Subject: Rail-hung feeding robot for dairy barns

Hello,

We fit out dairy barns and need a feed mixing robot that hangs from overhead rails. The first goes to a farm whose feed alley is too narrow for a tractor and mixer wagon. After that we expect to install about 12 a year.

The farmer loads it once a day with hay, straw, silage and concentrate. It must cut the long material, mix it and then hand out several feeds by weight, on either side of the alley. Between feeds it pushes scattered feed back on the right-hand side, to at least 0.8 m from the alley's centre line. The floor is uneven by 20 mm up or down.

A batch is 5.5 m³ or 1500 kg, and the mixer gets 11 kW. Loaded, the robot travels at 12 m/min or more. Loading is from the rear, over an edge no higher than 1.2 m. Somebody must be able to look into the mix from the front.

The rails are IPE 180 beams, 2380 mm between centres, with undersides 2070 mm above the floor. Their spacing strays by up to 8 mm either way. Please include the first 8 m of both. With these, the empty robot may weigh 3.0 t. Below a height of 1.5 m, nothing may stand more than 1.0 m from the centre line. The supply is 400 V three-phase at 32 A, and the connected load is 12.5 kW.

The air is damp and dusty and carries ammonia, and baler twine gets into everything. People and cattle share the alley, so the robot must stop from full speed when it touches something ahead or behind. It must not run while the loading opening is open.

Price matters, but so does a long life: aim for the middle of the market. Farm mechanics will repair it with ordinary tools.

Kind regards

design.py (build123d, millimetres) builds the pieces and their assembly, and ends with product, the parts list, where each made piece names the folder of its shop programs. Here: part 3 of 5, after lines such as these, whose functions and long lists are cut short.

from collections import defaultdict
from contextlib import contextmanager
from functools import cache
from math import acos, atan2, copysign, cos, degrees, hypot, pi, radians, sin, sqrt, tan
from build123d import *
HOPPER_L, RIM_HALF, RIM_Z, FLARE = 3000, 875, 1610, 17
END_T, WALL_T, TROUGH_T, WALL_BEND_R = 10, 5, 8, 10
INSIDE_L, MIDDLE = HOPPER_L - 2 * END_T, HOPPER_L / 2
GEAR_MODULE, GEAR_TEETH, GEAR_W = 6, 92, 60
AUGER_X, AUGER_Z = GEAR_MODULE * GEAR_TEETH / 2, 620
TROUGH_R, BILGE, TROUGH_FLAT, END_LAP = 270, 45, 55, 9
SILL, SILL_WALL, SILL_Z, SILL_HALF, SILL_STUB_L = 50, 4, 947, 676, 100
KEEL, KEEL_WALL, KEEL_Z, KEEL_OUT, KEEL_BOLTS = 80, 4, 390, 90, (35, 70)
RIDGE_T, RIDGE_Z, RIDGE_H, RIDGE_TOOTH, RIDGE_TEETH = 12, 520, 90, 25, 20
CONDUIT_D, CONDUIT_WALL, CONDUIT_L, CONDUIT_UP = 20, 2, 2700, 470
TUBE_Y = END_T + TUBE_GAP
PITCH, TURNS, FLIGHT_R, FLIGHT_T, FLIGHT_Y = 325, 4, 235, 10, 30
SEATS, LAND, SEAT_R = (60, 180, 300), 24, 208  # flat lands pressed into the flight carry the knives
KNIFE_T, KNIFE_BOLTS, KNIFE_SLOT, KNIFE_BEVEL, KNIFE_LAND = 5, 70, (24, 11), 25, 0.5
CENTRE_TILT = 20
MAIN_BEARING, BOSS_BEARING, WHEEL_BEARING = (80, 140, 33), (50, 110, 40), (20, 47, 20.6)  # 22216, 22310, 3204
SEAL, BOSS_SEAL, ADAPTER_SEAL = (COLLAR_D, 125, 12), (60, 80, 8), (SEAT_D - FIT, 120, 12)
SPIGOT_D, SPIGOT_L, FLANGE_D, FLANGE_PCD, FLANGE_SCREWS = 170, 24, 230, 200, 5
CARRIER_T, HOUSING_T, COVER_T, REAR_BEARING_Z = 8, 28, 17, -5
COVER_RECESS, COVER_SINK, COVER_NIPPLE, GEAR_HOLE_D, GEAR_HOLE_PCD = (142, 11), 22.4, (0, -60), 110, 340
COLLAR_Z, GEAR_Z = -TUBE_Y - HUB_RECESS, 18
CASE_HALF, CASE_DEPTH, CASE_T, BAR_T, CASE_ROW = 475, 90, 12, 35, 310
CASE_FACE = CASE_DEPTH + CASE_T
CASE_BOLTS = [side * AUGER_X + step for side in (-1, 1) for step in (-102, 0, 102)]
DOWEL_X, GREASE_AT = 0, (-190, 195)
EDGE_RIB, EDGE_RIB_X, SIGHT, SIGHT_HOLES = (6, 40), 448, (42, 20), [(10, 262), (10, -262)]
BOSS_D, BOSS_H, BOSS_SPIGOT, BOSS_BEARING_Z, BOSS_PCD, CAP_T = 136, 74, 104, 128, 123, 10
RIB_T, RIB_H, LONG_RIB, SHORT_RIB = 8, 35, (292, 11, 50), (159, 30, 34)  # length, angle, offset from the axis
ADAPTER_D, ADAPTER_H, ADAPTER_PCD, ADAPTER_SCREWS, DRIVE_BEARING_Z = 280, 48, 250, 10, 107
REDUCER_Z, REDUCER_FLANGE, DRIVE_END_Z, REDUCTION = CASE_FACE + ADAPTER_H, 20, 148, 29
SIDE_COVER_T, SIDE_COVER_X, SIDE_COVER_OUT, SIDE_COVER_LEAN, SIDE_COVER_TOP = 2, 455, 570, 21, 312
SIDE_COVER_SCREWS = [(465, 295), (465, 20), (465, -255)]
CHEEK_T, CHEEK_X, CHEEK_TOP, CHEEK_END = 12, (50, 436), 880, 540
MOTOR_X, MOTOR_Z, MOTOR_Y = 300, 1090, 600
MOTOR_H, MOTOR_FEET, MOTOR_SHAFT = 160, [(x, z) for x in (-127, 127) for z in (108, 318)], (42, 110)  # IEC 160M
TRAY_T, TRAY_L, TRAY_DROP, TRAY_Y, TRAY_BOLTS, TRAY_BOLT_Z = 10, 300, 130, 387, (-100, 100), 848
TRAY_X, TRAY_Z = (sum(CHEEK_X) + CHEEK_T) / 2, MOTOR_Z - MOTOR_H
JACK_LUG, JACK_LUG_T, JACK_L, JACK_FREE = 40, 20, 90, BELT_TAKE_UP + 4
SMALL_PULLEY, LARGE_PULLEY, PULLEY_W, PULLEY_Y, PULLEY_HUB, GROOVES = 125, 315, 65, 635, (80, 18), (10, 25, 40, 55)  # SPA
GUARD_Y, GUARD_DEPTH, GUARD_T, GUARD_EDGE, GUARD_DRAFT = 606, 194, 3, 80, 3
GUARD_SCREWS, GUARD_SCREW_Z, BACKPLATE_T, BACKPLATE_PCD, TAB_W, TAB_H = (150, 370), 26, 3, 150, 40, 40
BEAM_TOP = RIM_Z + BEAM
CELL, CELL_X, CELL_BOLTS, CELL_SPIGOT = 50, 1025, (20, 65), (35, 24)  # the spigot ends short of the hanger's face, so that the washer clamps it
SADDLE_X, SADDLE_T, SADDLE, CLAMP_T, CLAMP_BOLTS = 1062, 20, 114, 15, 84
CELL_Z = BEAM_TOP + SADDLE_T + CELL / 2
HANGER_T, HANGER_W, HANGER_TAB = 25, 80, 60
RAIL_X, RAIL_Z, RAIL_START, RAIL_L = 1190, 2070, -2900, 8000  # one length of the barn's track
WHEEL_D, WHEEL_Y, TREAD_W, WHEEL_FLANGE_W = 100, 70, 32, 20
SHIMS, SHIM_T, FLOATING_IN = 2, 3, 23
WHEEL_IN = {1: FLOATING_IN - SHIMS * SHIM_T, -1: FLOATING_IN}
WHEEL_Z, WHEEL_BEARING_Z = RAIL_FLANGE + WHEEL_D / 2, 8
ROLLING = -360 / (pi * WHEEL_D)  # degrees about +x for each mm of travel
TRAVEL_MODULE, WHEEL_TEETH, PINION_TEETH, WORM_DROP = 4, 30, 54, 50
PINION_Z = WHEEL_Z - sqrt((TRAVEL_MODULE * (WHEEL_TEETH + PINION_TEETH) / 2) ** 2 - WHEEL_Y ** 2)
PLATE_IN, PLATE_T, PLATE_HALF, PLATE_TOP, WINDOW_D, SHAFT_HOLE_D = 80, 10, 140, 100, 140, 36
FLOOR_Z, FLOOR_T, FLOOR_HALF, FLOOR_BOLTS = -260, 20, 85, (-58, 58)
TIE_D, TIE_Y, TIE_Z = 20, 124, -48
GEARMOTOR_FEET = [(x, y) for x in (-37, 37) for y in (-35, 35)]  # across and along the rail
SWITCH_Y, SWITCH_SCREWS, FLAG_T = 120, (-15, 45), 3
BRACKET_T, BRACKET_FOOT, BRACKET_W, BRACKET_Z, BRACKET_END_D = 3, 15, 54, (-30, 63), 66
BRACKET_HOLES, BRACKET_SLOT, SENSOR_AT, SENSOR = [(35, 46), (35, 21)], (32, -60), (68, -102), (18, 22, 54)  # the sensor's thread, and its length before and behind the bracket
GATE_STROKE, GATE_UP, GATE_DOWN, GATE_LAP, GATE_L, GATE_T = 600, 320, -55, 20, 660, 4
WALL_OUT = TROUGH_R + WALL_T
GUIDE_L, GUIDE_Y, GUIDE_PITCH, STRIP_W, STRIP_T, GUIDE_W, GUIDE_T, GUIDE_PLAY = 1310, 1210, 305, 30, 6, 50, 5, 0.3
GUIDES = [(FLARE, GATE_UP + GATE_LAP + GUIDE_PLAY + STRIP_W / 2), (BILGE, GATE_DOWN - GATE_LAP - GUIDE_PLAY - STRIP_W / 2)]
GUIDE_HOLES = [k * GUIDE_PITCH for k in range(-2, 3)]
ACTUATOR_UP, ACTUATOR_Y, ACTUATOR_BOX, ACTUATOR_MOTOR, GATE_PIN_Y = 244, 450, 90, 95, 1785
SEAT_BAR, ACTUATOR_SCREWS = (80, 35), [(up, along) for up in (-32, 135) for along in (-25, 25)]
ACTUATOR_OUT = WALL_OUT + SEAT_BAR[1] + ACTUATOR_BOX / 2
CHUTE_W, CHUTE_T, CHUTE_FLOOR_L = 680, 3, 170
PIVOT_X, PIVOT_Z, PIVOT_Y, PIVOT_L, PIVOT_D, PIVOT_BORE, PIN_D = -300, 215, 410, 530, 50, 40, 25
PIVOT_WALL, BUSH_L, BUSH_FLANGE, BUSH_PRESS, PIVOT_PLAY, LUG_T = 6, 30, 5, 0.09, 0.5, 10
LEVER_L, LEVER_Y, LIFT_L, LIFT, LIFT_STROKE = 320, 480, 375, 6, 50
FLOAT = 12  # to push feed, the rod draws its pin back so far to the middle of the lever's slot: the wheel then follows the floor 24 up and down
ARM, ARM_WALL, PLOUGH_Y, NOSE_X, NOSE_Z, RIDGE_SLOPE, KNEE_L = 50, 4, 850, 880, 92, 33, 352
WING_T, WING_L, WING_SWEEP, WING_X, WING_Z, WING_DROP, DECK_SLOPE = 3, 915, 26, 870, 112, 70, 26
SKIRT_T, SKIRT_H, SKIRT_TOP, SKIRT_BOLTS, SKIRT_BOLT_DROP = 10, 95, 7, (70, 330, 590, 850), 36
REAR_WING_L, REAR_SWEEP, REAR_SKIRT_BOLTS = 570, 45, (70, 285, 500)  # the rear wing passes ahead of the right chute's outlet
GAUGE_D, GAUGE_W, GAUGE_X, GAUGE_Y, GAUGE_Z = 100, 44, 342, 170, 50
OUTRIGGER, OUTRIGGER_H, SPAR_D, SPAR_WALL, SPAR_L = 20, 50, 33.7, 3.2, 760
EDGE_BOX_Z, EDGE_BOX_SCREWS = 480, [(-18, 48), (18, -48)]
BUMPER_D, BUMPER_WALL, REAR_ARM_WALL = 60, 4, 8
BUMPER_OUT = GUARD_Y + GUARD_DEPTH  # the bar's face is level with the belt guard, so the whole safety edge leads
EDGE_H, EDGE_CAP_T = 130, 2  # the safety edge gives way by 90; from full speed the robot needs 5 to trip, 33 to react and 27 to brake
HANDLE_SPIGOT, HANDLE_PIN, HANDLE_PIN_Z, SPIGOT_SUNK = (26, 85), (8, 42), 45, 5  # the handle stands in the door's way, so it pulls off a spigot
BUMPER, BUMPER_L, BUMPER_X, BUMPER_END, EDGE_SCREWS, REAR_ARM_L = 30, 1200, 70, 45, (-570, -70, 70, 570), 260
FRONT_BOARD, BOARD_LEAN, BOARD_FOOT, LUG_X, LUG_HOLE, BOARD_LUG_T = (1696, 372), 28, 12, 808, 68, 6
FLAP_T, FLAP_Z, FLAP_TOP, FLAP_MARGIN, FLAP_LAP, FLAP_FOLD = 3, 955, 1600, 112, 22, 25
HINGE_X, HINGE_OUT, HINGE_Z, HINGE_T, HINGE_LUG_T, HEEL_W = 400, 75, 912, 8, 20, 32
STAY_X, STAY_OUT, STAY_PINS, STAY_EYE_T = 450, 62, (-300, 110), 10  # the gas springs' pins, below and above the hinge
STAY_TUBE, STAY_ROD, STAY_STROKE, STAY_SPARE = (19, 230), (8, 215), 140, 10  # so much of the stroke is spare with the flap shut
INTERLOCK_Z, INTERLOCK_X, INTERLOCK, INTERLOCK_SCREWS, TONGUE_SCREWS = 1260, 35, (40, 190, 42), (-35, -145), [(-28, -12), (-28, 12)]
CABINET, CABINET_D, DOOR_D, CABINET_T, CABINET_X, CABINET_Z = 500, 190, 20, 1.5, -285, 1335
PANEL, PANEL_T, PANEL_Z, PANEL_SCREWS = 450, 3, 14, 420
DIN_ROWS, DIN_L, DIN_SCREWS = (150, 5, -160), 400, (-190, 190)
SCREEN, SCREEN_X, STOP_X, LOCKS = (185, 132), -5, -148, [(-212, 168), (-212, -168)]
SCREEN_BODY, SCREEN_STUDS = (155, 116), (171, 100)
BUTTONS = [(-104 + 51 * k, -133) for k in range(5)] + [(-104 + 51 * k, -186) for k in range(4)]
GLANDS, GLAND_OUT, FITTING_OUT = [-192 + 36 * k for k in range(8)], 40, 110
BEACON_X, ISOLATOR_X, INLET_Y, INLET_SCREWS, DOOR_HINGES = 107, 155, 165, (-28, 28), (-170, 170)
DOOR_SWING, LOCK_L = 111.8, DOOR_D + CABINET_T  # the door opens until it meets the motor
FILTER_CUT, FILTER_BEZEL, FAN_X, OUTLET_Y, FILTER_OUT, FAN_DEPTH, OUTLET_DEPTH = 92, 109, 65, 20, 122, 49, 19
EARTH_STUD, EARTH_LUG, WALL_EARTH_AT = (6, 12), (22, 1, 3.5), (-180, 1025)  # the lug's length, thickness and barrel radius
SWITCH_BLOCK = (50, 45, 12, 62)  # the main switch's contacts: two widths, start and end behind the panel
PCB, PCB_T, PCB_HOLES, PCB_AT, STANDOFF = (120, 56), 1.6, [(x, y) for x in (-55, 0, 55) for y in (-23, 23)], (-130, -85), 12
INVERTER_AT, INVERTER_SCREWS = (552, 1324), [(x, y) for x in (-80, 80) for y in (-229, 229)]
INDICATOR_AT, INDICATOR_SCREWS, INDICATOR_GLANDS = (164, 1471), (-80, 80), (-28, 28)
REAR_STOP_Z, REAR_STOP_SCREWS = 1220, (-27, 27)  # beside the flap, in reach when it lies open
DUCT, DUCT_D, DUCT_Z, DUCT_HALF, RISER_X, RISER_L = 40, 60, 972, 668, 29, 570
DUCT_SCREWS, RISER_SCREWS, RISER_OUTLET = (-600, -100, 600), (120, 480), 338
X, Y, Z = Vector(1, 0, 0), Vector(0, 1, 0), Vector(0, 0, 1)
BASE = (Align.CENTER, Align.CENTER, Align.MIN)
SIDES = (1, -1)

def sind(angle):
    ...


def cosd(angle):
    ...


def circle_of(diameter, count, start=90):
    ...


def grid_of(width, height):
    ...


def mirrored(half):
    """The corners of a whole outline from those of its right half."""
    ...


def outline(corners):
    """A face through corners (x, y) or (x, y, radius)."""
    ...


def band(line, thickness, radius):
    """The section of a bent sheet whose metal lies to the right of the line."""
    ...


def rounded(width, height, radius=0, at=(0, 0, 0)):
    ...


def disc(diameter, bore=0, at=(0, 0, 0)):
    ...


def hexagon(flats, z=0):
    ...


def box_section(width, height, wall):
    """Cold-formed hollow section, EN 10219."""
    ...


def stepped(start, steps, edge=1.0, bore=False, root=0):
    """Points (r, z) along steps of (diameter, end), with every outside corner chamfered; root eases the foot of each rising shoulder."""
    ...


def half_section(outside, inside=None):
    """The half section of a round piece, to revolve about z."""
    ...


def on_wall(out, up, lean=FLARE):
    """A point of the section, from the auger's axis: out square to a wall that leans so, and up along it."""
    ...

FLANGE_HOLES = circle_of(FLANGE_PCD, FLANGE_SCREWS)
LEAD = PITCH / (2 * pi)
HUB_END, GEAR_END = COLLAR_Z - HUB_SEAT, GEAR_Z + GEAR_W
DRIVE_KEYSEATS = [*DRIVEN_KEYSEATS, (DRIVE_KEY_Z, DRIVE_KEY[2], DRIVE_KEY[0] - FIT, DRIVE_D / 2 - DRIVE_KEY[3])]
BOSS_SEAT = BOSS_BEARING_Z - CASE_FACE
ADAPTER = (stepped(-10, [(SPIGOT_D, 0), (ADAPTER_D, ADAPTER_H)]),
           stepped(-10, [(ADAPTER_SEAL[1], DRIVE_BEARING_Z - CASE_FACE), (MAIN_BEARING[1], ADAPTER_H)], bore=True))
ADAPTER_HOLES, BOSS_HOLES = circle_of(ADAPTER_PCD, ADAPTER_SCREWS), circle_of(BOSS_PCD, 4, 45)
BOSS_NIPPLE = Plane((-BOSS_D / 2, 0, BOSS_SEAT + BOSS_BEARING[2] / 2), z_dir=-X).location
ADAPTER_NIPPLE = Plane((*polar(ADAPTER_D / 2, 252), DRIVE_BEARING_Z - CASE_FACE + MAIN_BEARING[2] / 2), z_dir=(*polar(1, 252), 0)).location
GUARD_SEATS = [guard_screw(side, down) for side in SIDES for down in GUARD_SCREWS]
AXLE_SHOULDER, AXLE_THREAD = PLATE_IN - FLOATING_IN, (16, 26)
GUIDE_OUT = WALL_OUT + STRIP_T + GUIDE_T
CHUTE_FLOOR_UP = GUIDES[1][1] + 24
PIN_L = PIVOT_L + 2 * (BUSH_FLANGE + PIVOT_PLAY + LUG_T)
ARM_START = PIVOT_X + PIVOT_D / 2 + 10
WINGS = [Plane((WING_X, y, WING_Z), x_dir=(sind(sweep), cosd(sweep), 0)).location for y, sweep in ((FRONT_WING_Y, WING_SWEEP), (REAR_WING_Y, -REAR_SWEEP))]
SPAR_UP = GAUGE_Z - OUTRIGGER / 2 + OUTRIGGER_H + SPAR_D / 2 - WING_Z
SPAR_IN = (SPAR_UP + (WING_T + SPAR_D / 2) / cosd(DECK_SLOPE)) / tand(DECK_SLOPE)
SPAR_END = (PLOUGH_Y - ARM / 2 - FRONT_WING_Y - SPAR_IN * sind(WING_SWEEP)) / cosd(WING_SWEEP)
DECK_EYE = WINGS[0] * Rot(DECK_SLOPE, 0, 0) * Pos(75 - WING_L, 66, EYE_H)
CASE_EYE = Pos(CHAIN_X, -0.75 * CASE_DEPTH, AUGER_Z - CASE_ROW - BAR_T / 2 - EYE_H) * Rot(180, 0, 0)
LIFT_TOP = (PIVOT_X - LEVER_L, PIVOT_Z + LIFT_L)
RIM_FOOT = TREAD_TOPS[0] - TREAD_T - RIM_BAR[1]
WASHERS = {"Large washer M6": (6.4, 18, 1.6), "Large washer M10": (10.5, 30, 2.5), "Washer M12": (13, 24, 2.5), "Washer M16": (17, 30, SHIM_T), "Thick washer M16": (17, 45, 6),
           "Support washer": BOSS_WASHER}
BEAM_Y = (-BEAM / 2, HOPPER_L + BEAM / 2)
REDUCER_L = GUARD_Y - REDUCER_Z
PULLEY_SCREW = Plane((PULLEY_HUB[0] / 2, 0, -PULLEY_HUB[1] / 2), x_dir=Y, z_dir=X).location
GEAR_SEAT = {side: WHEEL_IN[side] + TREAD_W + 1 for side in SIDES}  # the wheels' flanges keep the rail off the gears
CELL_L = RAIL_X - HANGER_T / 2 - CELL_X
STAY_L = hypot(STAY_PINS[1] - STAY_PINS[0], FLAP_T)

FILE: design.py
def make_gas_spring():
    """The cylinder; origin on the lower pin, z toward the flap's."""
    (diameter, length), (rod, piston) = STAY_TUBE, STAY_ROD
    neck = 28
    mouth, guide = STAY_L - neck - length, piston - 15 - STAY_SPARE
    with BuildPart() as tube:
        revolve(half_section(stepped(mouth, [(diameter, STAY_L - neck)])))
        extrude(Plane.YZ * Pos(0, STAY_L) * outline(mirrored([(8, -neck - 1), (8, 9, 7)])), STAY_EYE_T / 2, both=True)
        revolve(half_section([(rod / 2 + 0.05, mouth), (rod / 2 + 0.05, guide), (8.05, guide), (8.05, piston + STAY_STROKE - STAY_SPARE)]), mode=Mode.SUBTRACT)
        with Locations(Plane((0, 0, STAY_L), z_dir=X)):
            Hole(5.1)
    return tube.part


def make_gas_spring_rod():
    diameter, length = STAY_ROD
    with BuildPart() as rod:
        revolve(half_section([(diameter / 2, 16), (diameter / 2, length - 15), (8, length - 15), (8, length)]))
        extrude(Plane.YZ * outline(mirrored([(8, -9, 7), (8, 17)])), STAY_EYE_T / 2, both=True)
        with Locations(Plane.YZ):
            Hole(5.1)
    return rod.part


def make_flap_interlock():
    """Origin under the slot in its head."""
    width, length, depth = INTERLOCK
    with BuildPart() as switch:
        extrude(rounded(width, length, 4, (0, 25 - length / 2)), depth)
        extrude(rounded(6, 28, 0, (0, 0, depth)), -28, mode=Mode.SUBTRACT)
        extrude(Plane((0, 25 - length, depth / 2), z_dir=-Y) * hexagon(22), 20)
        with Locations([(0, y, depth) for y in INTERLOCK_SCREWS]):
            CounterBoreHole(3.3, 5.5, depth - 30)
    return switch.part


def make_interlock_tongue():
    """Origin on the flap's edge; it reaches over to the interlock and dips into its head."""
    top = INTERLOCK[2] - FLAP_T + 6
    with BuildPart() as tongue:
        extrude(Plane.XZ * band([(-40, 4), (-10, 4), (-10, top), (INTERLOCK_X + 8, top)], 4, 4), 22, both=True)
        extrude(Plane.YZ.offset(INTERLOCK_X) * outline(mirrored([(7, top - 30, 4), (7, top)])), 1.5, both=True)
        with Locations(TONGUE_SCREWS):
            Hole(3.3)
    return tongue.part


def edge_section(more=0):
    return Plane.YZ * outline(mirrored([(13 + more, 0), (13 + more, 40), (10 + more, EDGE_H + more, 9 + more)]))


def make_safety_edge():
    with BuildPart() as edge:
        extrude(edge_section(), BUMPER_L / 2 - EDGE_CAP_T, both=True)
        with Locations([Plane((x, 0, 0), z_dir=-Z) for x in EDGE_SCREWS]):
            Hole(3, 13)
    return edge.part


def make_edge_end_cap():
    """A soft boot over the edge's end, which senses right up to it."""
    with BuildPart() as cap:
        extrude(edge_section(EDGE_CAP_T), -BUMPER_END)
        extrude(Pos(-EDGE_CAP_T, 0) * edge_section(), -BUMPER_END, mode=Mode.SUBTRACT)
    return cap.part


def make_edge_relay_box():
    with BuildPart() as box:
        extrude(rounded(64, 122, 6), 56)
        chamfer(box.edges().group_by(Axis.Z)[-1], 2)
        with Locations([(*at, 56) for at in EDGE_BOX_SCREWS]):
            CounterBoreHole(3.3, 5.5, 26)
    return box.part


def cabinet_face(normal, along, out=FITTING_OUT):
    """A point on the cabinet's top, bottom or side, with z outward and x toward the door."""
    return Plane(normal * (CABINET / 2) + (X if normal.Y else Y) * along + Z * out, x_dir=Z, z_dir=normal).location


GLAND_SEATS = [cabinet_face(-Y, x, GLAND_OUT) for x in GLANDS]
BEACON_SEAT, ISOLATOR_SEAT, INLET_SEAT = cabinet_face(Y, BEACON_X), cabinet_face(-Y, ISOLATOR_X), cabinet_face(-X, INLET_Y)
FAN_SEAT, OUTLET_SEAT = cabinet_face(-Y, FAN_X, FILTER_OUT), cabinet_face(-X, OUTLET_Y, FILTER_OUT)
KNUCKLE = (CABINET / 2 + 6.5, CABINET_D - 6.5)
# The feet of the welded earth studs, x along the lug.
CABINET_EARTH = Plane((205, CABINET_T - CABINET / 2, 45), x_dir=-X, z_dir=Y).location
DOOR_EARTH = Plane((205, -60, -2), x_dir=Y, z_dir=-Z).location


def make_cabinet():
    inner = CABINET - 2 * CABINET_T
    with BuildPart() as cabinet:
        extrude(rounded(CABINET, CABINET, 3), CABINET_D)
        extrude(rounded(inner, inner, 1.5, (0, 0, CABINET_T)), CABINET_D - 2 * CABINET_T, mode=Mode.SUBTRACT)
        extrude(rounded(PANEL + 10, PANEL + 10, 5, (0, 0, CABINET_D)), -CABINET_T, mode=Mode.SUBTRACT)
        with Locations(grid_of(PANEL_SCREWS, PANEL_SCREWS)):
            Cylinder(11, PANEL_Z, align=BASE)
            Hole(4.5)
        with Locations(GLAND_SEATS):
            Hole(12.7, CABINET_T)
        with Locations(BEACON_SEAT, ISOLATOR_SEAT, INLET_SEAT):
            Hole(11.25, CABINET_T)
        with Locations([INLET_SEAT * Pos(x, 0) for x in INLET_SCREWS]):
            Hole(3.3, CABINET_T)
        for seat in (FAN_SEAT, OUTLET_SEAT):
            extrude(seat * rounded(FILTER_CUT, FILTER_CUT), -CABINET_T, mode=Mode.SUBTRACT)
        extrude(CABINET_EARTH * disc(EARTH_STUD[0]), EARTH_STUD[1])
        with Locations([(CABINET / 2 + 3, y - copysign(10, y), KNUCKLE[1] - 7) for y in DOOR_HINGES]):
            Box(7, 20, 14)
        with Locations([Plane((KNUCKLE[0], y - copysign(10, y), KNUCKLE[1]), z_dir=Y) for y in DOOR_HINGES]):
            Cylinder(6, 20)
            Hole(3, 10)
    return cabinet.part


def make_cabinet_door():
    """Origin in the middle of the outer face."""
    with BuildPart() as door:
        extrude(rounded(CABINET - 2, CABINET - 2, 4), -DOOR_D)
        fillet(door.edges().group_by(Axis.Z)[-1], 2)
        extrude(rounded(CABINET - 6, CABINET - 6, 2, (0, 0, -2)), -DOOR_D, mode=Mode.SUBTRACT)
        extrude(rounded(SCREEN_BODY[0] + 1, SCREEN_BODY[1] + 1, 0, (SCREEN_X, 0)), -2, mode=Mode.SUBTRACT)
        with Locations(BUTTONS, LOCKS, (STOP_X, 0)):
            Hole(11.25)
        with Locations([(SCREEN_X + x, y) for x, y in grid_of(*SCREEN_STUDS)]):
            Hole(2.25)
        extrude(DOOR_EARTH * disc(EARTH_STUD[0]), EARTH_STUD[1])
        pins = [Plane((KNUCKLE[0], y + (10 if y > 0 else -10.3), KNUCKLE[1] - CABINET_D - DOOR_D), x_dir=X, z_dir=-Y) for y in DOOR_HINGES]
        for pin in pins:
            extrude(pin * outline([(-5, 0), (0, 0), (0, 20, 3), (-8, 20), (-8, 8), (-5, 8)]), 10, both=True)
        with Locations(pins):
            Cylinder(6, 20)
            Hole(3.05, 10)
    return door.part


def make_panel_fitting(head, behind, thread=22):
    with BuildPart() as fitting:
        revolve(half_section([(thread / 2, -behind), (thread / 2, 0), *head]))
    return fitting.part


BUTTON_HEAD = [(14.5, 0), (14.5, 9), (12, 10), (11.5, 8), (11, 11)]
LAMP_HEAD = [(14.5, 0), (14.5, 6), (13, 6), (13, 14, 6), (1, 14)]
MUSHROOM_HEAD = [(14.5, 0), (14.5, 16), (10, 16), (10, 22), (19, 22), (19, 36, 8), (6, 37), (6, 40)]
BEACON_BASE, BEACON_LENS = [(26, 0), (26, 42)], [(24, 42), (24, 84, 20), (1, 84)]


def make_beacon_lens():
    with BuildPart() as lens:
        revolve(half_section(BEACON_LENS))
    return lens.part


def make_stop_key():
    """The key in the stop button's lock, its ring and the spare key that hangs on it, as one piece"""
    bow = MUSHROOM_HEAD[-1][1] + 13
    with BuildPart() as key:
        with BuildSketch(Plane.ZY):
            add(rounded(8, 8, 0, (bow - 9, 0)))
            add(disc(22, 0, (bow, 0)))
            add(disc(24, 20, (bow, -19)))
            add(disc(22, 0, (bow, -38)))
            add(rounded(7, 34, 2, (bow, -62)))
        extrude(amount=1, both=True)
    return key.part


def make_selector(diameter):
    with BuildPart() as switch:
        revolve(half_section([(11, -40), (11, 0), (diameter / 2, 0), (diameter / 2, 12, 2), (1, 12)]))
        extrude(rounded(diameter / 4, diameter - 4, 2), 28)
    return switch.part


def make_main_switch_block():
    width, depth, start, end = SWITCH_BLOCK
    with BuildPart() as block:
        extrude(rounded(width, depth, 3, (0, 0, start)), end - start)
        extrude(disc(22), 40, mode=Mode.SUBTRACT)
    return block.part


def make_air_filter(depth):
    """A louvred filter, with or without its fan, that snaps into the cabinet's sheet; mat and rotor are left out"""
    size = FILTER_CUT - 0.2
    with BuildPart() as unit:
        extrude(rounded(FILTER_BEZEL, FILTER_BEZEL, 5), 4)
        extrude(box_section(size, size, 1.5), -depth)
        with GridLocations(0, 11, 1, 7):
            Box(80, 7, 4, align=BASE, mode=Mode.SUBTRACT)
        for side in SIDES:
            barb = [(side * (size / 2 + out), -CABINET_T - down) for out, down in ((0, 0), (0.7, 0), (0, 5))]
            extrude(Plane.XZ * outline(barb), 8, both=True)
    return unit.part


def make_earth_lug():
    length, thickness, barrel = EARTH_LUG
    with BuildPart() as lug:
        extrude(rounded(length + 5, 12, 5, (length / 2 - 3.5, 0)), thickness)
        extrude(Plane((length, 0, barrel), z_dir=-X) * disc(2 * barrel - 0.5), 11)
        Hole(3.2)
    return lug.part


def make_lock_pin():
    """The two balls that keep it in are not drawn"""
    diameter, length = HANDLE_PIN
    with BuildPart() as pin:
        revolve(half_section(stepped(-length, [(diameter, 0), (14, 16), (24, 22), (8, 26)])))
    return pin.part


def make_door_lock():
    with BuildPart() as lock:
        revolve(half_section([(11, 0.1 - LOCK_L), (11, 0), (14, 0), (13, 4)], [(7.05, 0.1 - LOCK_L), (7.05, 0), (9.05, 0), (9.05, 4)]))
    return lock.part


def make_door_lock_insert():
    with BuildPart() as insert:
        revolve(half_section([(7, -LOCK_L), (7, 0), (9, 0), (9, 4)]))
        extrude(rounded(3, 14, 0, (0, 0, 1)), 3, mode=Mode.SUBTRACT)
        extrude(disc(6, 0, (0, 0, -LOCK_L)), 12, mode=Mode.SUBTRACT)
    return insert.part


def make_lock_cam():
    with BuildPart() as cam:
        extrude(rounded(42, 20, 6, (-11, 0)), -3)
        Hole(3.2)
    return cam.part


def make_ring_nut(size):
    with BuildPart() as nut:
        extrude(hexagon(size + 5), 5)
        Hole(size / 2)
    return nut.part


def make_gland():
    with BuildPart() as gland:
        revolve(half_section([(12.5, -9), (12.5, 22), (14, 22), (11, 30)]))
        extrude(hexagon(30), 5)
        extrude(hexagon(29, 9), 13)
        Hole(9)
    return gland.part


def make_touch_panel():
    with BuildPart() as panel:
        extrude(rounded(*SCREEN, 4), 6)
        extrude(rounded(*SCREEN_BODY), -36)
        for at in grid_of(*SCREEN_STUDS):
            extrude(disc(4, 0, at), -10)
        extrude(rounded(*PANES["Touch glass"], 0, (0, 8, 5)), 1, mode=Mode.SUBTRACT)
    return panel.part


PANES = {"Touch glass": (136, 76), "Indicator window": (128, 42), "Inverter display": (56, 30)}


def make_pane(name):
    with BuildPart() as pane:
        extrude(rounded(*PANES[name]), 1)
    return pane.part

def make_weight_indicator():
    with BuildPart() as unit:
        extrude(rounded(188, 150, 24), 88)
        fillet(unit.edges().group_by(Axis.Z)[-1], 6)
        extrude(rounded(144, 112, 10, (0, 0, 86)), 2, mode=Mode.SUBTRACT)
        extrude(rounded(*PANES["Indicator window"], 0, (0, 9, 85)), 1, mode=Mode.SUBTRACT)
        with Locations([(21 * k, -28, 86) for k in range(-2, 3)]):
            Cylinder(8, 1.5, align=BASE)
        for x in INDICATOR_GLANDS:
            extrude(Plane((x, -75, 28), z_dir=-Y) * hexagon(17), 16)
        with Locations([(x, 0, 88) for x in INDICATOR_SCREWS]):
            CounterBoreHole(3.3, 5.5, 58)
    return unit.part


INVERTER = (200, 434, 230)
INVERTER_SEAM = mirrored([(INVERTER[0] / 2, -INVERTER[1] / 2 + 12), (INVERTER[0] / 2, 0), (78, 0), (56, -32)])
INVERTER_GLANDS = (-58, 0, 58)


def make_mixer_inverter():
    width, height, depth = INVERTER
    with BuildPart() as unit:
        extrude(rounded(width - 10, height + 44, 4), 4)
        extrude(rounded(width, height), depth - 12)
        with Locations((0, 0, 8)), GridLocations(9, 0, 21, 1):  # the heat sink's air ways
            Box(6, height, 70, align=BASE, mode=Mode.SUBTRACT)
        extrude(outline(mirrored([(50, -20, 12), (66, 10, 12), (66, height / 2)])), depth)
        extrude(Pos(0, 0, depth - 70) * outline(INVERTER_SEAM), 70, mode=Mode.SUBTRACT)
        extrude(rounded(*PANES["Inverter display"], 0, (0, 117, depth - 1)), 1, mode=Mode.SUBTRACT)
        with Locations([(x, 66 + y, depth) for x, y in [(0, 0), *grid_of(44, 26)]]):
            Cylinder(7, 1.5, align=BASE)
        with Locations([(side * 84, y, depth - 12) for side in SIDES for y in (22, 190)]):  # wells of the lid's screws
            Hole(5, 8)
        for x in INVERTER_GLANDS:
            extrude(Plane((x, -height / 2, 170), z_dir=-Y) * hexagon(30), 26)
        with Locations(INVERTER_SCREWS):
            Hole(4.5)
    return unit.part


def make_inverter_cover():
    with BuildPart() as cover:
        extrude(Pos(0, 0, INVERTER[2] - 70) * outline(INVERTER_SEAM), 66)
        chamfer(cover.edges().group_by(Axis.Z)[-1], 5)
    return cover.part


PLUG_AXIS = Plane((-46, -36, 0), z_dir=(-sind(8), -cosd(8), 0))


def make_supply_inlet():
    """IEC 60309 angled inlet, origin on the cabinet's side."""
    with BuildPart() as inlet:
        extrude(outline([(0, 38), (-80, 38, 14), (-84, -30), (-10, -40), (0, -36)]), 38, both=True)
        extrude(PLUG_AXIS * disc(90), 20, mode=Mode.SUBTRACT)
        extrude(PLUG_AXIS.offset(-5) * disc(57), 45)
        with Locations([Plane((0, 0, z), z_dir=X) for z in INLET_SCREWS]):
            Hole(3, 14)
    return inlet.part


def make_connector_collar():
    with BuildPart() as collar:
        revolve(half_section([(38, 0), (38, 30), (35, 34), (35, 74)], [(28.5, 0), (28.5, 42), (0, 42), (0, 74)]))
        extrude(Plane.XZ * outline([(-34, 12), (-60, 4), (-50, -66), (-64, -66, 4), (-80, 6, 6), (-60, 30), (-34, 30)]), 30, both=True)
    return collar.part


def make_connector_grip():
    with BuildPart() as grip:
        revolve(half_section([(34, 74), (32, 110), (23, 158), (25, 160), (24, 185), (19, 210)]))
    return grip.part


def make_rear_stop_box():
    with BuildPart() as box:
        extrude(rounded(76, 76, 8), 56)
        revolve(Pos(0, 0, 56) * half_section(MUSHROOM_HEAD))
        with Locations([(x, x, 56) for x in REAR_STOP_SCREWS]):
            CounterBoreHole(3.3, 5.5, 26)
    return box.part


def make_din_rail():
    with BuildPart() as rail:
        extrude(Plane.YZ * outline(mirrored([(13.5, 0), (13.5, 6.5), (17.5, 6.5), (17.5, 7.5), (12.5, 7.5), (12.5, 1)])), DIN_L / 2, both=True)
        with Locations([(x, 0) for x in DIN_SCREWS]):
            Hole(3.2)
    return rail.part


# What is clipped on the rails: row, places along it, width, height, depth
DEVICES = {"Main breaker": (0, (-165,), 54, 86, 70), "Branch breaker": (0, (-108, -52), 54, 86, 70), "Safety contactor": (0, (5, 53), 45, 86, 98),
           "Safety relay": (0, (94,), 23, 100, 114), "Power supply": (0, (150,), 60, 100, 120), "Controller": (1, (-125,), 130, 100, 75), "Router": (1, (-43,), 30, 84, 74),
           "Travel inverter": (1, (12,), 72, 124, 130), "Reversing starter": (1, (63, 88), 23, 100, 114), "Rear edge relay": (1, (114,), 23, 100, 114), "Lift driver": (1, (140,), 23, 100, 100),
           "Terminal strip": (2, (-20,), 360, 50, 46)}


def make_device(name):
    width, height, depth = DEVICES[name][2:]
    hook = [(17.5, 0), (17.5, -1), (16.5, -1), (16.5, -4), (height / 2, -4)]
    with BuildPart() as device:
        extrude(Plane.YZ * outline(mirrored([*hook, (height / 2, depth - 18), (height / 4, depth - 16), (height / 4, depth)])), width / 2, both=True)
    return device.part


def make_standoff():
    with BuildPart() as standoff:
        extrude(hexagon(5.5), STANDOFF)
        extrude(disc(3), -6)
        with Locations((0, 0, STANDOFF)):
            Hole(1.5, 7)
    return standoff.part


def make_cable_duct():
    with BuildPart() as duct:
        extrude(Plane.YZ * Pos(0, DUCT_D / 2) * box_section(DUCT, DUCT_D, 1.5), DUCT_HALF, both=True)
        for x, length in ((CABINET_X + (GLANDS[0] + GLANDS[-1]) / 2, 330), (RISER_X - 4, DUCT + 4), (INVERTER_AT[0] - 60, 220)):
            extrude(rounded(length, 6, 0, (x, DUCT / 2, 4)), DUCT_D - 8, mode=Mode.SUBTRACT)
        with Locations([(x, 0, DUCT_D) for x in DUCT_SCREWS]):
            CounterBoreHole(4, 6, 2)
    return duct.part


def make_riser_duct():
    with BuildPart() as duct:
        extrude(Plane.XZ * Pos(0, DUCT_D / 2) * box_section(DUCT, DUCT_D, 1.5), -RISER_L)
        with Locations(Plane((DUCT / 2, RISER_OUTLET, DUCT_D / 2), z_dir=X)):
            Hole(10, 2)
        with Locations([(0, y, DUCT_D) for y in RISER_SCREWS]):
            CounterBoreHole(4, 6, 2)
    return duct.part


# ---------------------------------------------------------------- where each copy goes, in the order of assembly

PLACES, BODIES, JOINS, JOINTS, LOOPS, COUPLES, STOPS, ORDER = defaultdict(list), {"track": []}, [], [], [], [], [], [[]]
PLUGS = []  # piece, place, tube: they go in once all is welded and coated
FLIP = Rot(180, 0, 0)
REAR = Pos(0, HOPPER_L, 0) * Rot(0, 0, 180)
ENDS = (Pos(0, 0, 0), REAR)


def frame(origin, z, x=None):
    return Plane(origin, x_dir=x, z_dir=z).location


def front(x, z, out=0):
    """On the front wall, or out in front of it: x to the right, y up, z toward the viewer."""
    return frame((x, -out, z), -Y, X)


def flank(side, out, up, y, lean=FLARE):
    """On a side wall: y up the wall, z outward."""
    (u, v), (nu, nv) = on_wall(out, up, lean), on_wall(1, 0, lean)
    return frame((side * (AUGER_X + u), y, AUGER_Z + v), (side * nu, 0, nv), Y * side)


def xyz(vector):
    return [round(v, 4) + 0 for v in Vector(vector)]


def along(place, direction=Z):
    return (place * Pos(direction)).position - place.position


def way_in(way, travel):
    return {"path": [xyz(move) for move in way]} if isinstance(way, list) else {"from": xyz(way), "travel": travel}


def put(piece, places, way=Z, travel=120, body="mixer", **joins):
    """Adds copies that come from way (a direction, or a list of moves, in their own frames), and gives their names."""
    names, steps = [], {}
    for place in places if isinstance(places, list) else [places]:
        PLACES[piece].append(place)
        names.append(name := f"{piece}-{len(PLACES[piece])}")
        BODIES.setdefault(body, []).append(name)
        JOINS.extend([name, other, kind] for kind, others in joins.items() for other in others)
        route = way_in([along(place, move) for move in way] if isinstance(way, list) else along(place, way), travel)
        steps.setdefault(str(route), {"put": [], **route})["put"].append(name)
    ORDER[-1].extend(steps.values())
    return names


def put_with(piece, place, body="mixer", **joins):
    """Adds another part of the bought unit that was put last."""
    names = put(piece, place, body=body, **joins)
    ORDER[-1].pop()
    ORDER[-1][-1]["put"] += names
    return names


@contextmanager
def group(name, way, travel=300):
    ORDER.append([])
    yield
    steps = ORDER.pop()
    ORDER[-1] += [{"group": name, "steps": steps}, {"put": ["@" + name], **way_in(way, travel)}]


def on_washers(washer, places, way=Z, body="mixer"):
    """Lays a washer on each place, and gives the places on top of them."""
    put(washer, places, way, body=body)
    return [place * Pos(0, 0, WASHERS[washer][2]) for place in places]


def bolt_through(bolt, nut, places, grip, body="mixer", way=Z, nut_way=Z):
    put(bolt, places, way, body=body)
    put(nut, [place * Pos(0, 0, -grip) * FLIP for place in places], nut_way, 30, body)


def bolt_soft(bolt, places, grip, body="mixer", way=Z, nut_way=Z):
    """Through plywood or rubber, with a large washer under the head."""
    washer = "Large washer M10"
    bolt_through(bolt, "Lock nut M10", on_washers(washer, places, way, body), grip + WASHERS[washer][2], body, way, nut_way)


def joint(name, kind, on, at, axis, **more):
    JOINTS.append({"name": name, "type": kind, "on": on, "moves": more.pop("moves", name), "at": xyz(at.position), "axis": xyz(axis), **more})


HAND = {1: "right", -1: "left"}
SECTION = {1: front(AUGER_X, AUGER_Z, -MIDDLE), -1: REAR * front(AUGER_X, AUGER_Z, -MIDDLE)}
AUGER = {1: front(AUGER_X, AUGER_Z), -1: front(-AUGER_X, AUGER_Z) * Rot(0, 0, 180 / GEAR_TEETH)}
CASE, CONTROLS = front(0, AUGER_Z, CASE_FACE), front(CABINET_X, CABINET_Z)
DOOR, REAR_FACE = CONTROLS * Pos(0, 0, CABINET_D + DOOR_D), REAR * front(0, 0)


def fit_wheel(face, x, side, geared):
    name = f"wheel {len(PLACES['Wheel axle']) + 1}"
    at, seat = face * Pos(x, WHEEL_Z, WHEEL_IN[side]), face * Pos(x, WHEEL_Z, PLATE_IN + PLATE_T)
    bearing = at * Pos(0, 0, WHEEL_BEARING_Z)
    mesh = degrees(atan2(WHEEL_Z - PINION_Z, x))
    within = (FLOATING_IN - WHEEL_IN[side]) // SHIM_T
    with group(name, along(at, -Z), 100):
        wheel = put("Geared wheel" if geared else "Plain wheel", at * Rot(0, 0, mesh + 180 - (180 - PINION_TEETH * mesh) / WHEEL_TEETH), body=name)
        put("Wheel bearing outer ring", bearing, -Z, body=name, press=wheel)
        inner = put_with("Wheel bearing inner ring", bearing)
        put("Bore circlip 47", bearing * FLIP, body=name)
        put("Wheel axle", at, press=inner)
        put("Circlip 20", bearing * FLIP)
        for k in range(within):
            put("Washer M16", at * Pos(0, 0, AXLE_SHOULDER + k * SHIM_T))
    for _ in range(SHIMS - within):
        seat, = on_washers("Washer M16", [seat])
    put("Lock nut M16", seat)
    joint(name, "hinge", "mixer", at, X)
    return name, wheel[0]


def fit_trolley_plate(piece, face, inboard):
    plate = put(piece, face * Pos(0, 0, PLATE_IN))
    put("Drop stop", frame(face.position + inboard * (PLATE_HALF - PLATE_T / 2), along(face).cross(Z), along(face)), -X, weld=plate)
    return plate


def fit_travel_drive(side, axis, floor):
    """A gear on each end of the output shaft: the inner one first."""
    drive, gears = f"{HAND[side]} travel gear", []
    with group(f"{HAND[side]} travel drive", X * -side):
        put(f"{HAND[side].title()} travel gearmotor", axis)
        put_with(f"{HAND[side].title()} travel output", axis, drive)
        for seat in (axis * turn * Pos(0, 0, GEAR_SEAT[side]) for turn in (Rot(), FLIP)):
            gears += put("Travel gear", seat, body=drive)
            put("Circlip 25", seat * Pos(0, 0, WHEEL_FLANGE_W), body=drive)
    put("Bolt M8x35, thread lock", [floor * Pos(*at) * FLIP for at in GEARMOTOR_FEET])
    joint(drive, "hinge", "mixer", axis, X)
    return drive, gears


def couple_wheels(drive, gears, pairs, rail):
    (first, wheel, gear), *others = [(*wheel, gear) for gear, pair in zip(gears, pairs) for wheel in pair]
    COUPLES.append({"follows": first, "drive": "travel", "ratio": ROLLING, "friction": True, "between": [wheel, rail]})
    COUPLES.append({"follows": drive, "drive": first, "ratio": -WHEEL_TEETH / PINION_TEETH, "between": [gear, wheel]})
    COUPLES.extend({"follows": name, "drive": drive, "ratio": -PINION_TEETH / WHEEL_TEETH, "between": [wheel, gear]} for name, wheel, gear in others)


def fit_trolley(side, end, rail):
    """All wheels of the front trolleys are driven and braked; the right trolleys carry the limit switches."""
    name, y, driven = f"{('front', 'rear')[end]} {HAND[side]} trolley", BEAM_Y[end], end == 0
    outer, inner = (frame((side * RAIL_X, y, RAIL_Z), X * hand, Y * hand) for hand in (side, -side))
    screws = [(x, FLOOR_Z + FLOOR_T / 2) for x in FLOOR_BOLTS] + [(hand * TIE_Y, TIE_Z) for hand in SIDES]
    cell, skin = frame((side * CELL_X, y, CELL_Z), X * side, Y * side), PLATE_IN + PLATE_T
    under = Pos(side * RAIL_X, y, RAIL_Z + FLOOR_Z)
    with group(name, Y * (2 * end - 1), 3000):
        floor = put("Trolley floor", under)
        put("Hanger", cell * Pos(0, 0, RAIL_X - CELL_X), -Y, weld=floor)
        with group(name + " outer side", X * side):
            fit_trolley_plate("Outer trolley plate", outer, Y * (1 - 2 * end))
            outer_wheels = [fit_wheel(outer, hand * WHEEL_Y, side, driven) for hand in SIDES]
        put("Tie rod", [outer * Pos(hand * TIE_Y, TIE_Z) for hand in SIDES], -Z)
        put("Bolt M12x30, thread lock", [outer * Pos(*at, skin) for at in screws])
        if driven:
            drive, gears = fit_travel_drive(side, inner * Pos(0, PINION_Z), under)
        with group(name + " inner side", X * -side):
            plate = fit_trolley_plate("Inner trolley plate", inner, Y * (1 - 2 * end))
            inner_wheels = [fit_wheel(inner, hand * WHEEL_Y, side, driven) for hand in SIDES]
        put("Bolt M12x30, thread lock", [inner * Pos(*at, skin) for at in screws])
        if driven:
            couple_wheels(drive, gears, (inner_wheels, outer_wheels), rail)
        if side > 0:
            ahead = 1 - 2 * end
            bracket = inner * Pos(SWITCH_Y * ahead, 0, skin)
            put("Sensor bracket", bracket)
            put("Dome screw M6x12, nylon patch", [bracket * Pos(0, z, BRACKET_T) for z in SWITCH_SCREWS])
            fit_with_nut("Limit switch", [bracket * frame((BRACKET_FOOT + BRACKET_T * (ahead > 0), SENSOR_AT[1], SENSOR_AT[0]), X * ahead)], BRACKET_T, SENSOR[0])
        with group(name + " load cell", X * -side):
            put("Cell saddle", Pos(side * SADDLE_X, y, BEAM_TOP) * Rot(0, 0, 90 - 90 * side))
            put("Load cell", cell, Y)
            put("Cap screw M16x50, thread lock", [cell * frame((0, CELL / 2 - 16, z), Y) for z in CELL_BOLTS])
        put("Bolt M16x35, thread lock", on_washers("Thick washer M16", [cell * Pos(0, 0, CELL_L + HANGER_T)]))
    return plate[0]


def stay_pin(side, upper):
    """The middle of a gas spring's lug, on the wall or on the flap: y rearward, z outward along the pin."""
    return frame((side * STAY_X, HOPPER_L + FLAP_T * upper + STAY_OUT, HINGE_Z + STAY_PINS[upper]), X * side, Z * -side)


def weld_hopper():
    ridge = put("Counter knife", frame((0, MIDDLE, RIDGE_Z), X, Y))
    shell, walls = list(ridge), {}
    for side in SIDES:
        trough = put("Trough plate", SECTION[side], X, 600, weld=ridge)
        walls[side] = put(f"{HAND[side].title()} side wall", SECTION[side], X, 600, weld=trough)
        shell += trough + walls[side]
    front_wall = put("Front wall", front(0, AUGER_Z, -END_T), weld=shell)
    rear_wall = put("Rear wall", REAR * front(0, AUGER_Z, -END_T), weld=shell)
    put("Keel", REAR * front(0, KEEL_Z), travel=3200, weld=front_wall + rear_wall)
    put("Case bar", [front(0, AUGER_Z + row * CASE_ROW) for row in SIDES], weld=front_wall)
    stubs = put("Front sill", [frame((side * SILL_HALF, -SILL / 2, SILL_Z - SILL / 2), X * -side, -Y) for side in SIDES], X, weld=front_wall)
    sill = put("Rear sill", frame((0, HOPPER_L + SILL / 2, SILL_Z - SILL / 2), X, Y), X, weld=rear_wall)
    put("Flap hinge lug", [frame((side * (HINGE_X - (HINGE_T + HINGE_LUG_T) / 2 - 0.5), HOPPER_L + HINGE_OUT, HINGE_Z), X, Y) for side in SIDES], X, weld=sill)
    put("Stay lug", [stay_pin(side, 0) for side in SIDES], Y, weld=rear_wall)
    put("Board lug", [BOARD * Pos(side * LUG_X, 0, BOARD_LUG_T / 2) * Rot(0, 90 - 90 * side, 0) for side in SIDES], Y, weld=front_wall)
    for side, stub in zip(SIDES, stubs):
        PLUGS.extend(("Tube plug 50x50", frame((side * x, y, SILL_Z - SILL / 2), X * side * way, Y), tube)
                     for x, y, way, tube in ((SILL_HALF, -SILL / 2, 1, stub), (SILL_HALF - SILL_STUB_L, -SILL / 2, -1, stub), (SILL_HALF, HOPPER_L + SILL / 2, 1, *sill)))
        middle = flank(side, WALL_OUT + CONDUIT_D / 2, CONDUIT_UP, MIDDLE) * frame((0, 0, 0), X, Z)
        conduit = put("Conduit", middle, X, weld=walls[side])
        PLUGS.extend(("Conduit bush", middle * turn * Pos(0, 0, CONDUIT_L / 2), *conduit) for turn in (Rot(), FLIP))
        put("Actuator seat", flank(side, WALL_OUT + SEAT_BAR[1], ACTUATOR_UP, ACTUATOR_Y + ACTUATOR_BOX / 2) * frame((0, 0, 0), Y, X), -Y, weld=walls[side])
    put("Lift lug", front(*LIFT_TOP, -LEVER_Y) * Rot(0, 0, 90 + FLARE), Y, weld=walls[-1])
    put("Pivot bracket", [PIVOT * Pos(0, 0, z) for z in (-PIN_L / 2, PIN_L / 2 - LUG_T)], -Y, weld=trough)
    put("Case eye", CASE_EYE * frame((0, 0, 0), X, Y), Y, weld=["Case bar-2"])


def fit_plugs():
    while PLUGS:
        piece, place, tube = PLUGS.pop(0)
        put(piece, place, travel=30, press=[tube])


BOARD = front(0, BEAM_TOP, 2 - END_T) * Rot(-BOARD_LEAN, 0, 0)
PIVOT = front(PIVOT_X, PIVOT_Z, -PIVOT_Y - PIVOT_L / 2)


def fit_auger(side):
    """Both halves feed toward the middle while the augers' tops turn toward each other."""
    name, axis = f"{HAND[side]} auger", AUGER[side]
    halves = (axis, axis * Pos(0, 0, -HOPPER_L) * Rot(0, 180, 0))
    with group(name, Z, 1500):
        middle = axis * Pos(0, 0, -MIDDLE)
        tube = put("Auger tube", middle, body=name)
        slanted = middle * Rot(CENTRE_TILT, 0, 0)
        put("Centre plate", slanted, Vector(0, sind(CENTRE_TILT), cosd(CENTRE_TILT)), 1700, name, weld=tube)
        seats = [(slanted * Rot(0, 0, turn) * frame((SEAT_R, 0, 0), -Z, Y), side) for turn in (0, 180)]
        for half, hand in zip(halves, (side, -side)):
            for turn in range(TURNS, 0, -1):
                at = half * Pos(0, 0, -FLIGHT_Y - turn * PITCH)
                put(f"{HAND[hand].title()} hand flight", at, travel=1500, body=name, weld=tube)
                seats += [(at * Rot(0, 0, hand * a) * frame((SEAT_R, 0, PITCH * a / 360), (0, hand * LEAD, -SEAT_R), (0, SEAT_R, hand * LEAD)), hand) for a in SEATS]
        hubs = put("Auger hub", [half * Pos(0, 0, -TUBE_Y) for half in halves], travel=200, body=name, weld=tube)
        put("Knife", [seat * (Pos(0, 0, FLIGHT_T / 2 + KNIFE_T) * Rot(0, 180, 0) if hand > 0 else Pos(0, 0, FLIGHT_T / 2)) for seat, hand in seats], Y, 150, name)
        bolts = [seat * Pos(end * KNIFE_BOLTS / 2, 0, FLIGHT_T / 2 + KNIFE_T) for seat, _ in seats for end in SIDES]
        put("Dome screw M10x30", bolts, [Z * 35, Y * 150], body=name)
        put("Flange lock nut M10", [at * Pos(0, 0, -FLIGHT_T - KNIFE_T) * FLIP for at in bolts], [Z * 20, Y * -150], body=name)
    with group(name + " shaft", -Y, 400):
        shaft = put("Drive shaft" if side > 0 else "Driven shaft", axis, body=name, press=hubs[:1])  # both shafts of an auger go in chilled, as shrink fits
        fit_keys("Hub key", axis, DRIVE_KEYSEATS[0], name, shaft)
    stub = put("Rear stub shaft", halves[1], travel=300, body=name, press=hubs[1:])
    wall, rear = front(side * AUGER_X, AUGER_Z), REAR * front(-side * AUGER_X, AUGER_Z)
    for piece, at in (("Seal carrier", wall), ("Rear bearing housing", rear)):
        with group(f"{HAND[side]} {piece.lower()}", along(at), 400):
            put("Shaft seal", at * Pos(0, 0, -SPIGOT_L), -Z, press=put(piece, at))
    put("Bolt M8x16, thread lock", [wall * Pos(*at, CARRIER_T) for at in FLANGE_HOLES])
    fit_bearing("Auger", rear * Pos(0, 0, REAR_BEARING_Z), MAIN_BEARING, name, stub)
    put("Rear bearing cover", rear * Pos(0, 0, HOUSING_T))
    put("Countersunk screw M10x55, thread lock", [rear * Pos(*at, HOUSING_T + COVER_T) for at in FLANGE_HOLES])
    put("Grease nipple", rear * Pos(*COVER_NIPPLE, HOUSING_T + COVER_T))
    fit_keys("Gear key", axis, DRIVE_KEYSEATS[1], name)
    put("Transfer gear", axis * Pos(0, 0, GEAR_Z), travel=400, body=name)
    put("Circlip 90", axis * Pos(0, 0, GEAR_END), travel=300, body=name)
    joint(name, "hinge", "mixer", axis, -Y)
    return shaft


def fit_keys(piece, axis, seat, body, shaft=()):
    put(piece, [axis * frame((hand * seat[3], 0, seat[0]), X * hand, Z) for hand in SIDES], [Z * 20, X * 400], body=body, press=shaft)


def fit_bearing(kind, at, size, body, shaft, washer=None):
    put(f"{kind} bearing outer ring", at, travel=300)
    put_with(f"{kind} bearing inner ring", at, body, press=shaft)
    end = at * Pos(0, 0, size[2])
    if washer:
        end, = on_washers(washer, [end], body=body)
    put(f"Circlip {size[0]}", end, travel=300, body=body)


def rib_place(size, side, row):
    _, angle, offset = size
    way, across = Vector(side * cosd(angle), row * sind(angle)), Vector(-side * sind(angle), row * cosd(angle))
    return CASE * frame(X * -AUGER_X + across * (offset + RIB_T / 2) + way * sqrt((BOSS_D / 2) ** 2 - offset ** 2), way.cross(Z), way)


def fit_mixer_drive(shafts):
    boss, adapter = CASE * Pos(-AUGER_X, 0), CASE * Pos(AUGER_X, 0)
    jacks = [Pos(x, -TRAY_Y, TRAY_Z - TRAY_T - JACK_L) for x in (CHEEK_X[0] + CHEEK_T + JACK_LUG / 2, CHEEK_X[1] - JACK_LUG / 2)]
    with group("case front", -Y, 400):
        plate = put("Case plate", CASE * Pos(0, 0, -CASE_T))
        put("Bearing boss", boss, weld=plate)
        put("Long rib", [rib_place(LONG_RIB, 1, row) for row in SIDES], Y, weld=plate)
        put("Short rib", [rib_place(SHORT_RIB, -1, row) for row in SIDES], Y, weld=plate)
        put("Edge rib", [Pos(side * (EDGE_RIB_X + EDGE_RIB[0] / 2), -CASE_FACE - EDGE_RIB[1] / 2, AUGER_Z) for side in SIDES], -Y, weld=plate)
        for x, jack in zip(CHEEK_X, jacks):
            cheek = put("Motor cheek", frame((x + CHEEK_T, -CASE_FACE, AUGER_Z), -X, -Y), X, 500, weld=plate)
            put("Jack lug", jack * Pos(0, 0, JACK_FREE), weld=cheek)
    for row, bar in zip(SIDES, ("Case bar-1", "Case bar-2")):
        put("Dowel 10x28", CASE * Pos(DOWEL_X, row * CASE_ROW, -28), press=[bar])
    put("Bolt M16x35, thread lock", [CASE * Pos(x, row * CASE_ROW) for x in CASE_BOLTS for row in SIDES])
    put("Grease nipple", [CASE * Pos(*GREASE_AT), boss * BOSS_NIPPLE])
    put("Sight plug", [CASE * Pos(*at) for at in SIGHT_HOLES], press=plate)
    put("Boss seal", boss * Pos(0, 0, BOSS_SEAT - BOSS_SEAL[2] - 2), press=["Bearing boss-1"])
    fit_bearing("Boss", boss * Pos(0, 0, BOSS_SEAT), BOSS_BEARING, "left auger", shafts[-1], "Support washer")
    cap = put("Boss cap", boss * Pos(0, 0, BOSS_H))
    put("Dome screw M6x20, nylon patch", [boss * Pos(*at, BOSS_H + CAP_T) for at in BOSS_HOLES])
    put("Cap plug", boss * Pos(0, 0, BOSS_H + CAP_T), press=cap)
    put("Adapter seal", adapter * Pos(0, 0, ADAPTER[0][0][1]), travel=300, press=put("Reducer adapter", adapter, travel=500))
    put("Grease nipple M8", adapter * ADAPTER_NIPPLE)
    fit_bearing("Auger", AUGER[1] * Pos(0, 0, DRIVE_BEARING_Z), MAIN_BEARING, "right auger", shafts[1])
    fit_keys("Drive key", AUGER[1], DRIVE_KEYSEATS[2], "right auger", shafts[1])
    reducer, motor, guard = front(AUGER_X, AUGER_Z, REDUCER_Z), front(MOTOR_X, MOTOR_Z, MOTOR_Y), front(MOTOR_X, MOTOR_Z, GUARD_Y)
    put("Reducer housing", reducer, travel=500)
    put_with("Reducer output", reducer, "right auger")
    put_with("Reducer input", reducer, "reducer input")
    put("Cap screw M12x80, thread lock", [reducer * Pos(*at, REDUCER_FLANGE) for at in ADAPTER_HOLES], travel=600)
    put("Jack screw", [jack * FLIP for jack in jacks], [Z * 68, Y * 400])
    put("Nut M12", [jack * Pos(0, 0, JACK_FREE + JACK_LUG_T) for jack in jacks])
    put("Motor tray", Pos(TRAY_X, -TRAY_Y, TRAY_Z), travel=300)
    slots = [frame((TRAY_X + side * (TRAY_X - CHEEK_X[0] + TRAY_T), y - TRAY_Y, TRAY_BOLT_Z), X * side) for side in SIDES for y in TRAY_BOLTS]
    put("Bolt M12x25, thread lock", on_washers("Washer M12", slots))
    put("Mixer motor", motor, Y, 600)
    put_with("Mixer motor rotor", motor, "mixer rotor")
    feet = [motor * frame((x, 20 - MOTOR_H, -back), Y, X * copysign(1, x)) for x, back in MOTOR_FEET]
    put("Bolt M12x50", [motor * frame((x, -MOTOR_H - TRAY_T, -back), -Y, Z) for x, back in MOTOR_FEET], [Z * 52, Y * 50, X * 500])
    put("Lock nut M12", on_washers("Washer M12", feet, [Z * 22, X * 150]), [Z * 22, X * 150])
    with group("backplate", -Y, 200):
        put("Clinch nut M6", [guard * seat * Pos(0, 0, -GUARD_T - BACKPLATE_T) * FLIP for seat in GUARD_SEATS], travel=30, press=put("Guard backplate", guard))
    put("Bolt M8x16, thread lock", [reducer * Pos(*at, REDUCER_L + BACKPLATE_T) for at in circle_of(BACKPLATE_PCD, 4, 45)])
    for piece, at, body in (("Motor pulley", front(MOTOR_X, MOTOR_Z, PULLEY_Y), "mixer rotor"), ("Reducer pulley", front(AUGER_X, AUGER_Z, PULLEY_Y), "reducer input")):
        put(piece, at, body=body)
        put("Set screw M8x16", at * PULLEY_SCREW, travel=300, body=body)
    lean = degrees(atan2(MOTOR_Z - AUGER_Z, MOTOR_X - AUGER_X))
    belts = put("V belt", [front(AUGER_X, AUGER_Z, PULLEY_Y + z) * Rot(0, 0, lean) for z in GROOVES])
    ORDER[-1][-1] = {"put": belts, "in_place": "wound"}  # laid over the pulleys while the motor is let down
    put("Belt guard", guard, travel=300)
    put("Dome screw M6x12, nylon patch", on_washers("Large washer M6", [guard * seat for seat in GUARD_SEATS]))
    for side in SIDES:
        put(f"{HAND[side].title()} gear cover", CASE, [Z * 110, X * side * 400])
        put("Dome screw M6x10, nylon patch", [CASE * Pos(side * x, z, SIDE_COVER_T) for x, z in SIDE_COVER_SCREWS])
    joint("reducer input", "hinge", "mixer", reducer, -Y)
    joint("mixer rotor", "hinge", "mixer", motor, -Y)
    COUPLES.extend([{"follows": "left auger", "drive": "right auger", "ratio": -1, "between": ["Transfer gear-2", "Transfer gear-1"]},
                    {"follows": "reducer input", "drive": "right auger", "ratio": REDUCTION, "between": ["Reducer input-1", "Reducer output-1"], "unit": True},
                    {"follows": "mixer rotor", "drive": "reducer input", "between": ["Motor pulley-1", "Reducer pulley-1"], "belt": belts[0]}])


def fit_gate(side):
    name, guides = f"{HAND[side]} gate", [(lean, up, Rot(0, 0, turn)) for (lean, up), turn in zip(GUIDES, (0, 180))]
    pin = flank(side, ACTUATOR_OUT, ACTUATOR_UP, GATE_PIN_Y)
    outward, upward = along(pin), along(pin, Y)
    put("Guide strip", [flank(side, WALL_OUT, up, GUIDE_Y, lean) for lean, up, _ in guides])
    with group(name, outward):
        put("Gate lug", frame(pin.position, Y.cross(outward), Y), Y, body=name, weld=put("Gate", SECTION[side], body=name))
    with group(f"{HAND[side]} chute", outward, 400):
        floor = put("Chute floor", flank(side, GUIDE_OUT + CHUTE_FLOOR_L / 2, CHUTE_FLOOR_UP, MIDDLE, BILGE) * Rot(90, 0, 0))
        cheeks = [put("Chute cheek", SECTION[side] * Pos(0, 0, end * (CHUTE_W + CHUTE_T) / 2), Z * end, weld=floor)[0] for end in SIDES]
        put("Gate guide", [flank(side, WALL_OUT + STRIP_T, up, GUIDE_Y, lean) * turn for lean, up, turn in guides], -Z, weld=cheeks)
    bolt_through("Dome screw M8x30", "Lock nut M8", [flank(side, TROUGH_R, up, GUIDE_Y + y, lean) * FLIP for lean, up, _ in guides for y in GUIDE_HOLES], GUIDE_OUT - TROUGH_R,
                 way=[Z * 300])
    actuator = frame(pin.position + Y * (ACTUATOR_Y - GATE_PIN_Y), Y, upward.cross(Y))
    case = put("Gate actuator", actuator, -Z, 2000)
    rod = put_with("Gate actuator rod", actuator, name)
    put("Cap screw M8x100, thread lock", [flank(side, ACTUATOR_OUT + ACTUATOR_BOX / 2, ACTUATOR_UP + up, ACTUATOR_Y + ACTUATOR_BOX / 2 + y) for up, y in ACTUATOR_SCREWS])
    bolt_through("Bolt M12x45", "Lock nut M12", [frame(pin.position + upward * 14, upward)], 28, name)
    joint(name, "slide", "mixer", pin, -Y, range=[0, GATE_STROKE])
    STOPS.extend({"joint": name, "at": end, "between": rod + case} for end in (0, GATE_STROKE))

def fit_pusher():
    gauge = frame((GAUGE_X, GAUGE_Y, GAUGE_Z), -X)
    with group("pusher", X, 1500):
        tube = put("Pivot tube", PIVOT * Pos(0, 0, -PIVOT_L / 2), body="pusher")
        put("Pusher lever", front(PIVOT_X, PIVOT_Z, -LEVER_Y) * Rot(0, 0, 180), body="pusher", weld=tube)
        cheeks = [put("Arm cheek", front(PIVOT_X, PIVOT_Z, hand * (ARM + LUG_T) / 2 - PLOUGH_Y), -Z, 200, "pusher", weld=tube)[0] for hand in SIDES]
        arm = put("Pusher arm", frame((ARM_START, PLOUGH_Y, PIVOT_Z), X, Z), travel=300, body="pusher", weld=cheeks)
        ridge = put("Plough ridge", frame((NOSE_X, PLOUGH_Y, NOSE_Z), (-cosd(RIDGE_SLOPE), 0, sind(RIDGE_SLOPE)), (sind(RIDGE_SLOPE), 0, cosd(RIDGE_SLOPE))), X, body="pusher", weld=arm)
        wing = put("Front wing", WINGS[0], -X, body="pusher", weld=ridge)
        put("Rear wing", WINGS[1], X, body="pusher", weld=ridge)
        put("Chain eye", DECK_EYE * frame((0, 0, 0), X, Y), Y, body="pusher", weld=wing)
        spar = put("Wing spar", WINGS[0] * frame((SPAR_END - SPAR_L, SPAR_IN, SPAR_UP), X, -Y), Y, body="pusher", weld=wing + ridge)
        put("Wheel outrigger", frame(gauge.position, X, Y), -Y, body="pusher", weld=wing + spar)
        put("Spar plug", PLACES["Wing spar"][0] * FLIP, body="pusher", press=spar)
        put("Tube plug 50x50", PLACES["Plough ridge"][0] * Pos(0, 0, KNEE_L), body="pusher", press=ridge)
        for at, hand, skirt, bolts in zip(WINGS, (-1, 1), ("Plough skirt", "Rear skirt"), (SKIRT_BOLTS, REAR_SKIRT_BOLTS)):
            put(skirt, at * frame((0, -SKIRT_T / 2, 0), Y * -hand, X * hand), Z * hand, body="pusher")
            bolt_soft("Dome screw M10x30", [at * frame((hand * x, -SKIRT_T, -SKIRT_BOLT_DROP), -Y) for x in bolts], SKIRT_T + WING_T, "pusher")
        put("Gauge wheel hub", gauge, body="pusher")
        put_with("Gauge wheel", gauge, "gauge wheel")
        put("Bolt M10x60, thread lock", gauge * Pos(0, 0, GAUGE_W), body="pusher")
        put("Pivot bush", [PIVOT * turn * Pos(0, 0, PIVOT_L / 2) for turn in (Rot(), FLIP)], body="pusher", press=tube)
    put("Pivot pin", PIVOT, travel=1000)
    put("Bolt M10x20, thread lock", on_washers("Large washer M10", [PIVOT * turn * Pos(0, 0, PIN_L / 2) for turn in (Rot(), FLIP)]))
    top = frame((LIFT_TOP[0], LEVER_Y, LIFT_TOP[1]), -Z, -X)
    put("Lift actuator", top, X, 400, "lift actuator")
    put_with("Lift actuator rod", top, "lift rod")
    for drop, body in ((0, "lift actuator"), (LIFT_L, "lift rod")):
        bolt_through("Bolt M12x45", "Lock nut M12", [top * frame((0, -14, drop), -Y)], 28, body)
    joint("pusher lift", "hinge", "mixer", PIVOT, -Y, moves="pusher", range=[0, LIFT])
    joint("lift actuator", "hinge", "mixer", top, -Y, range=[-2, 2])
    joint("lift rod", "slide", "lift actuator", top, -Z, range=[-FLOAT, LIFT_STROKE - FLOAT])
    joint("gauge wheel", "hinge", "pusher", gauge, X)
    LOOPS.append({"between": ["lift rod", "pusher"], "at": [LIFT_TOP[0], LEVER_Y, PIVOT_Z], "axis": xyz(Y)})  # the pin at the lifting end of its slot


def fit_bumper(at, carrier, way):
    """at: the middle of the bar's outer face, z outward."""
    bar = put("Bumper bar", at * frame((0, 0, -BUMPER_D / 2), X, Z), way, weld=carrier)
    PLUGS.extend(("Tube plug 60x30", at * frame((side * BUMPER_L / 2, 0, -BUMPER_D / 2), X * side, Z), *bar) for side in SIDES)
    put("Safety edge", at)
    for turn in (0, 180):
        put_with("Edge end cap", at * Rot(0, 0, turn) * Pos(BUMPER_L / 2, 0))
    put("Cap screw M6x70, thread lock", [at * Pos(x, 0, -BUMPER_D) * FLIP for x in EDGE_SCREWS], travel=90)


BUMPERS = (front(BUMPER_X, RIM_FOOT + BUMPER / 2, BUMPER_OUT), REAR * front(0, KEEL_Z, REAR_ARM_L + BUMPER_D))
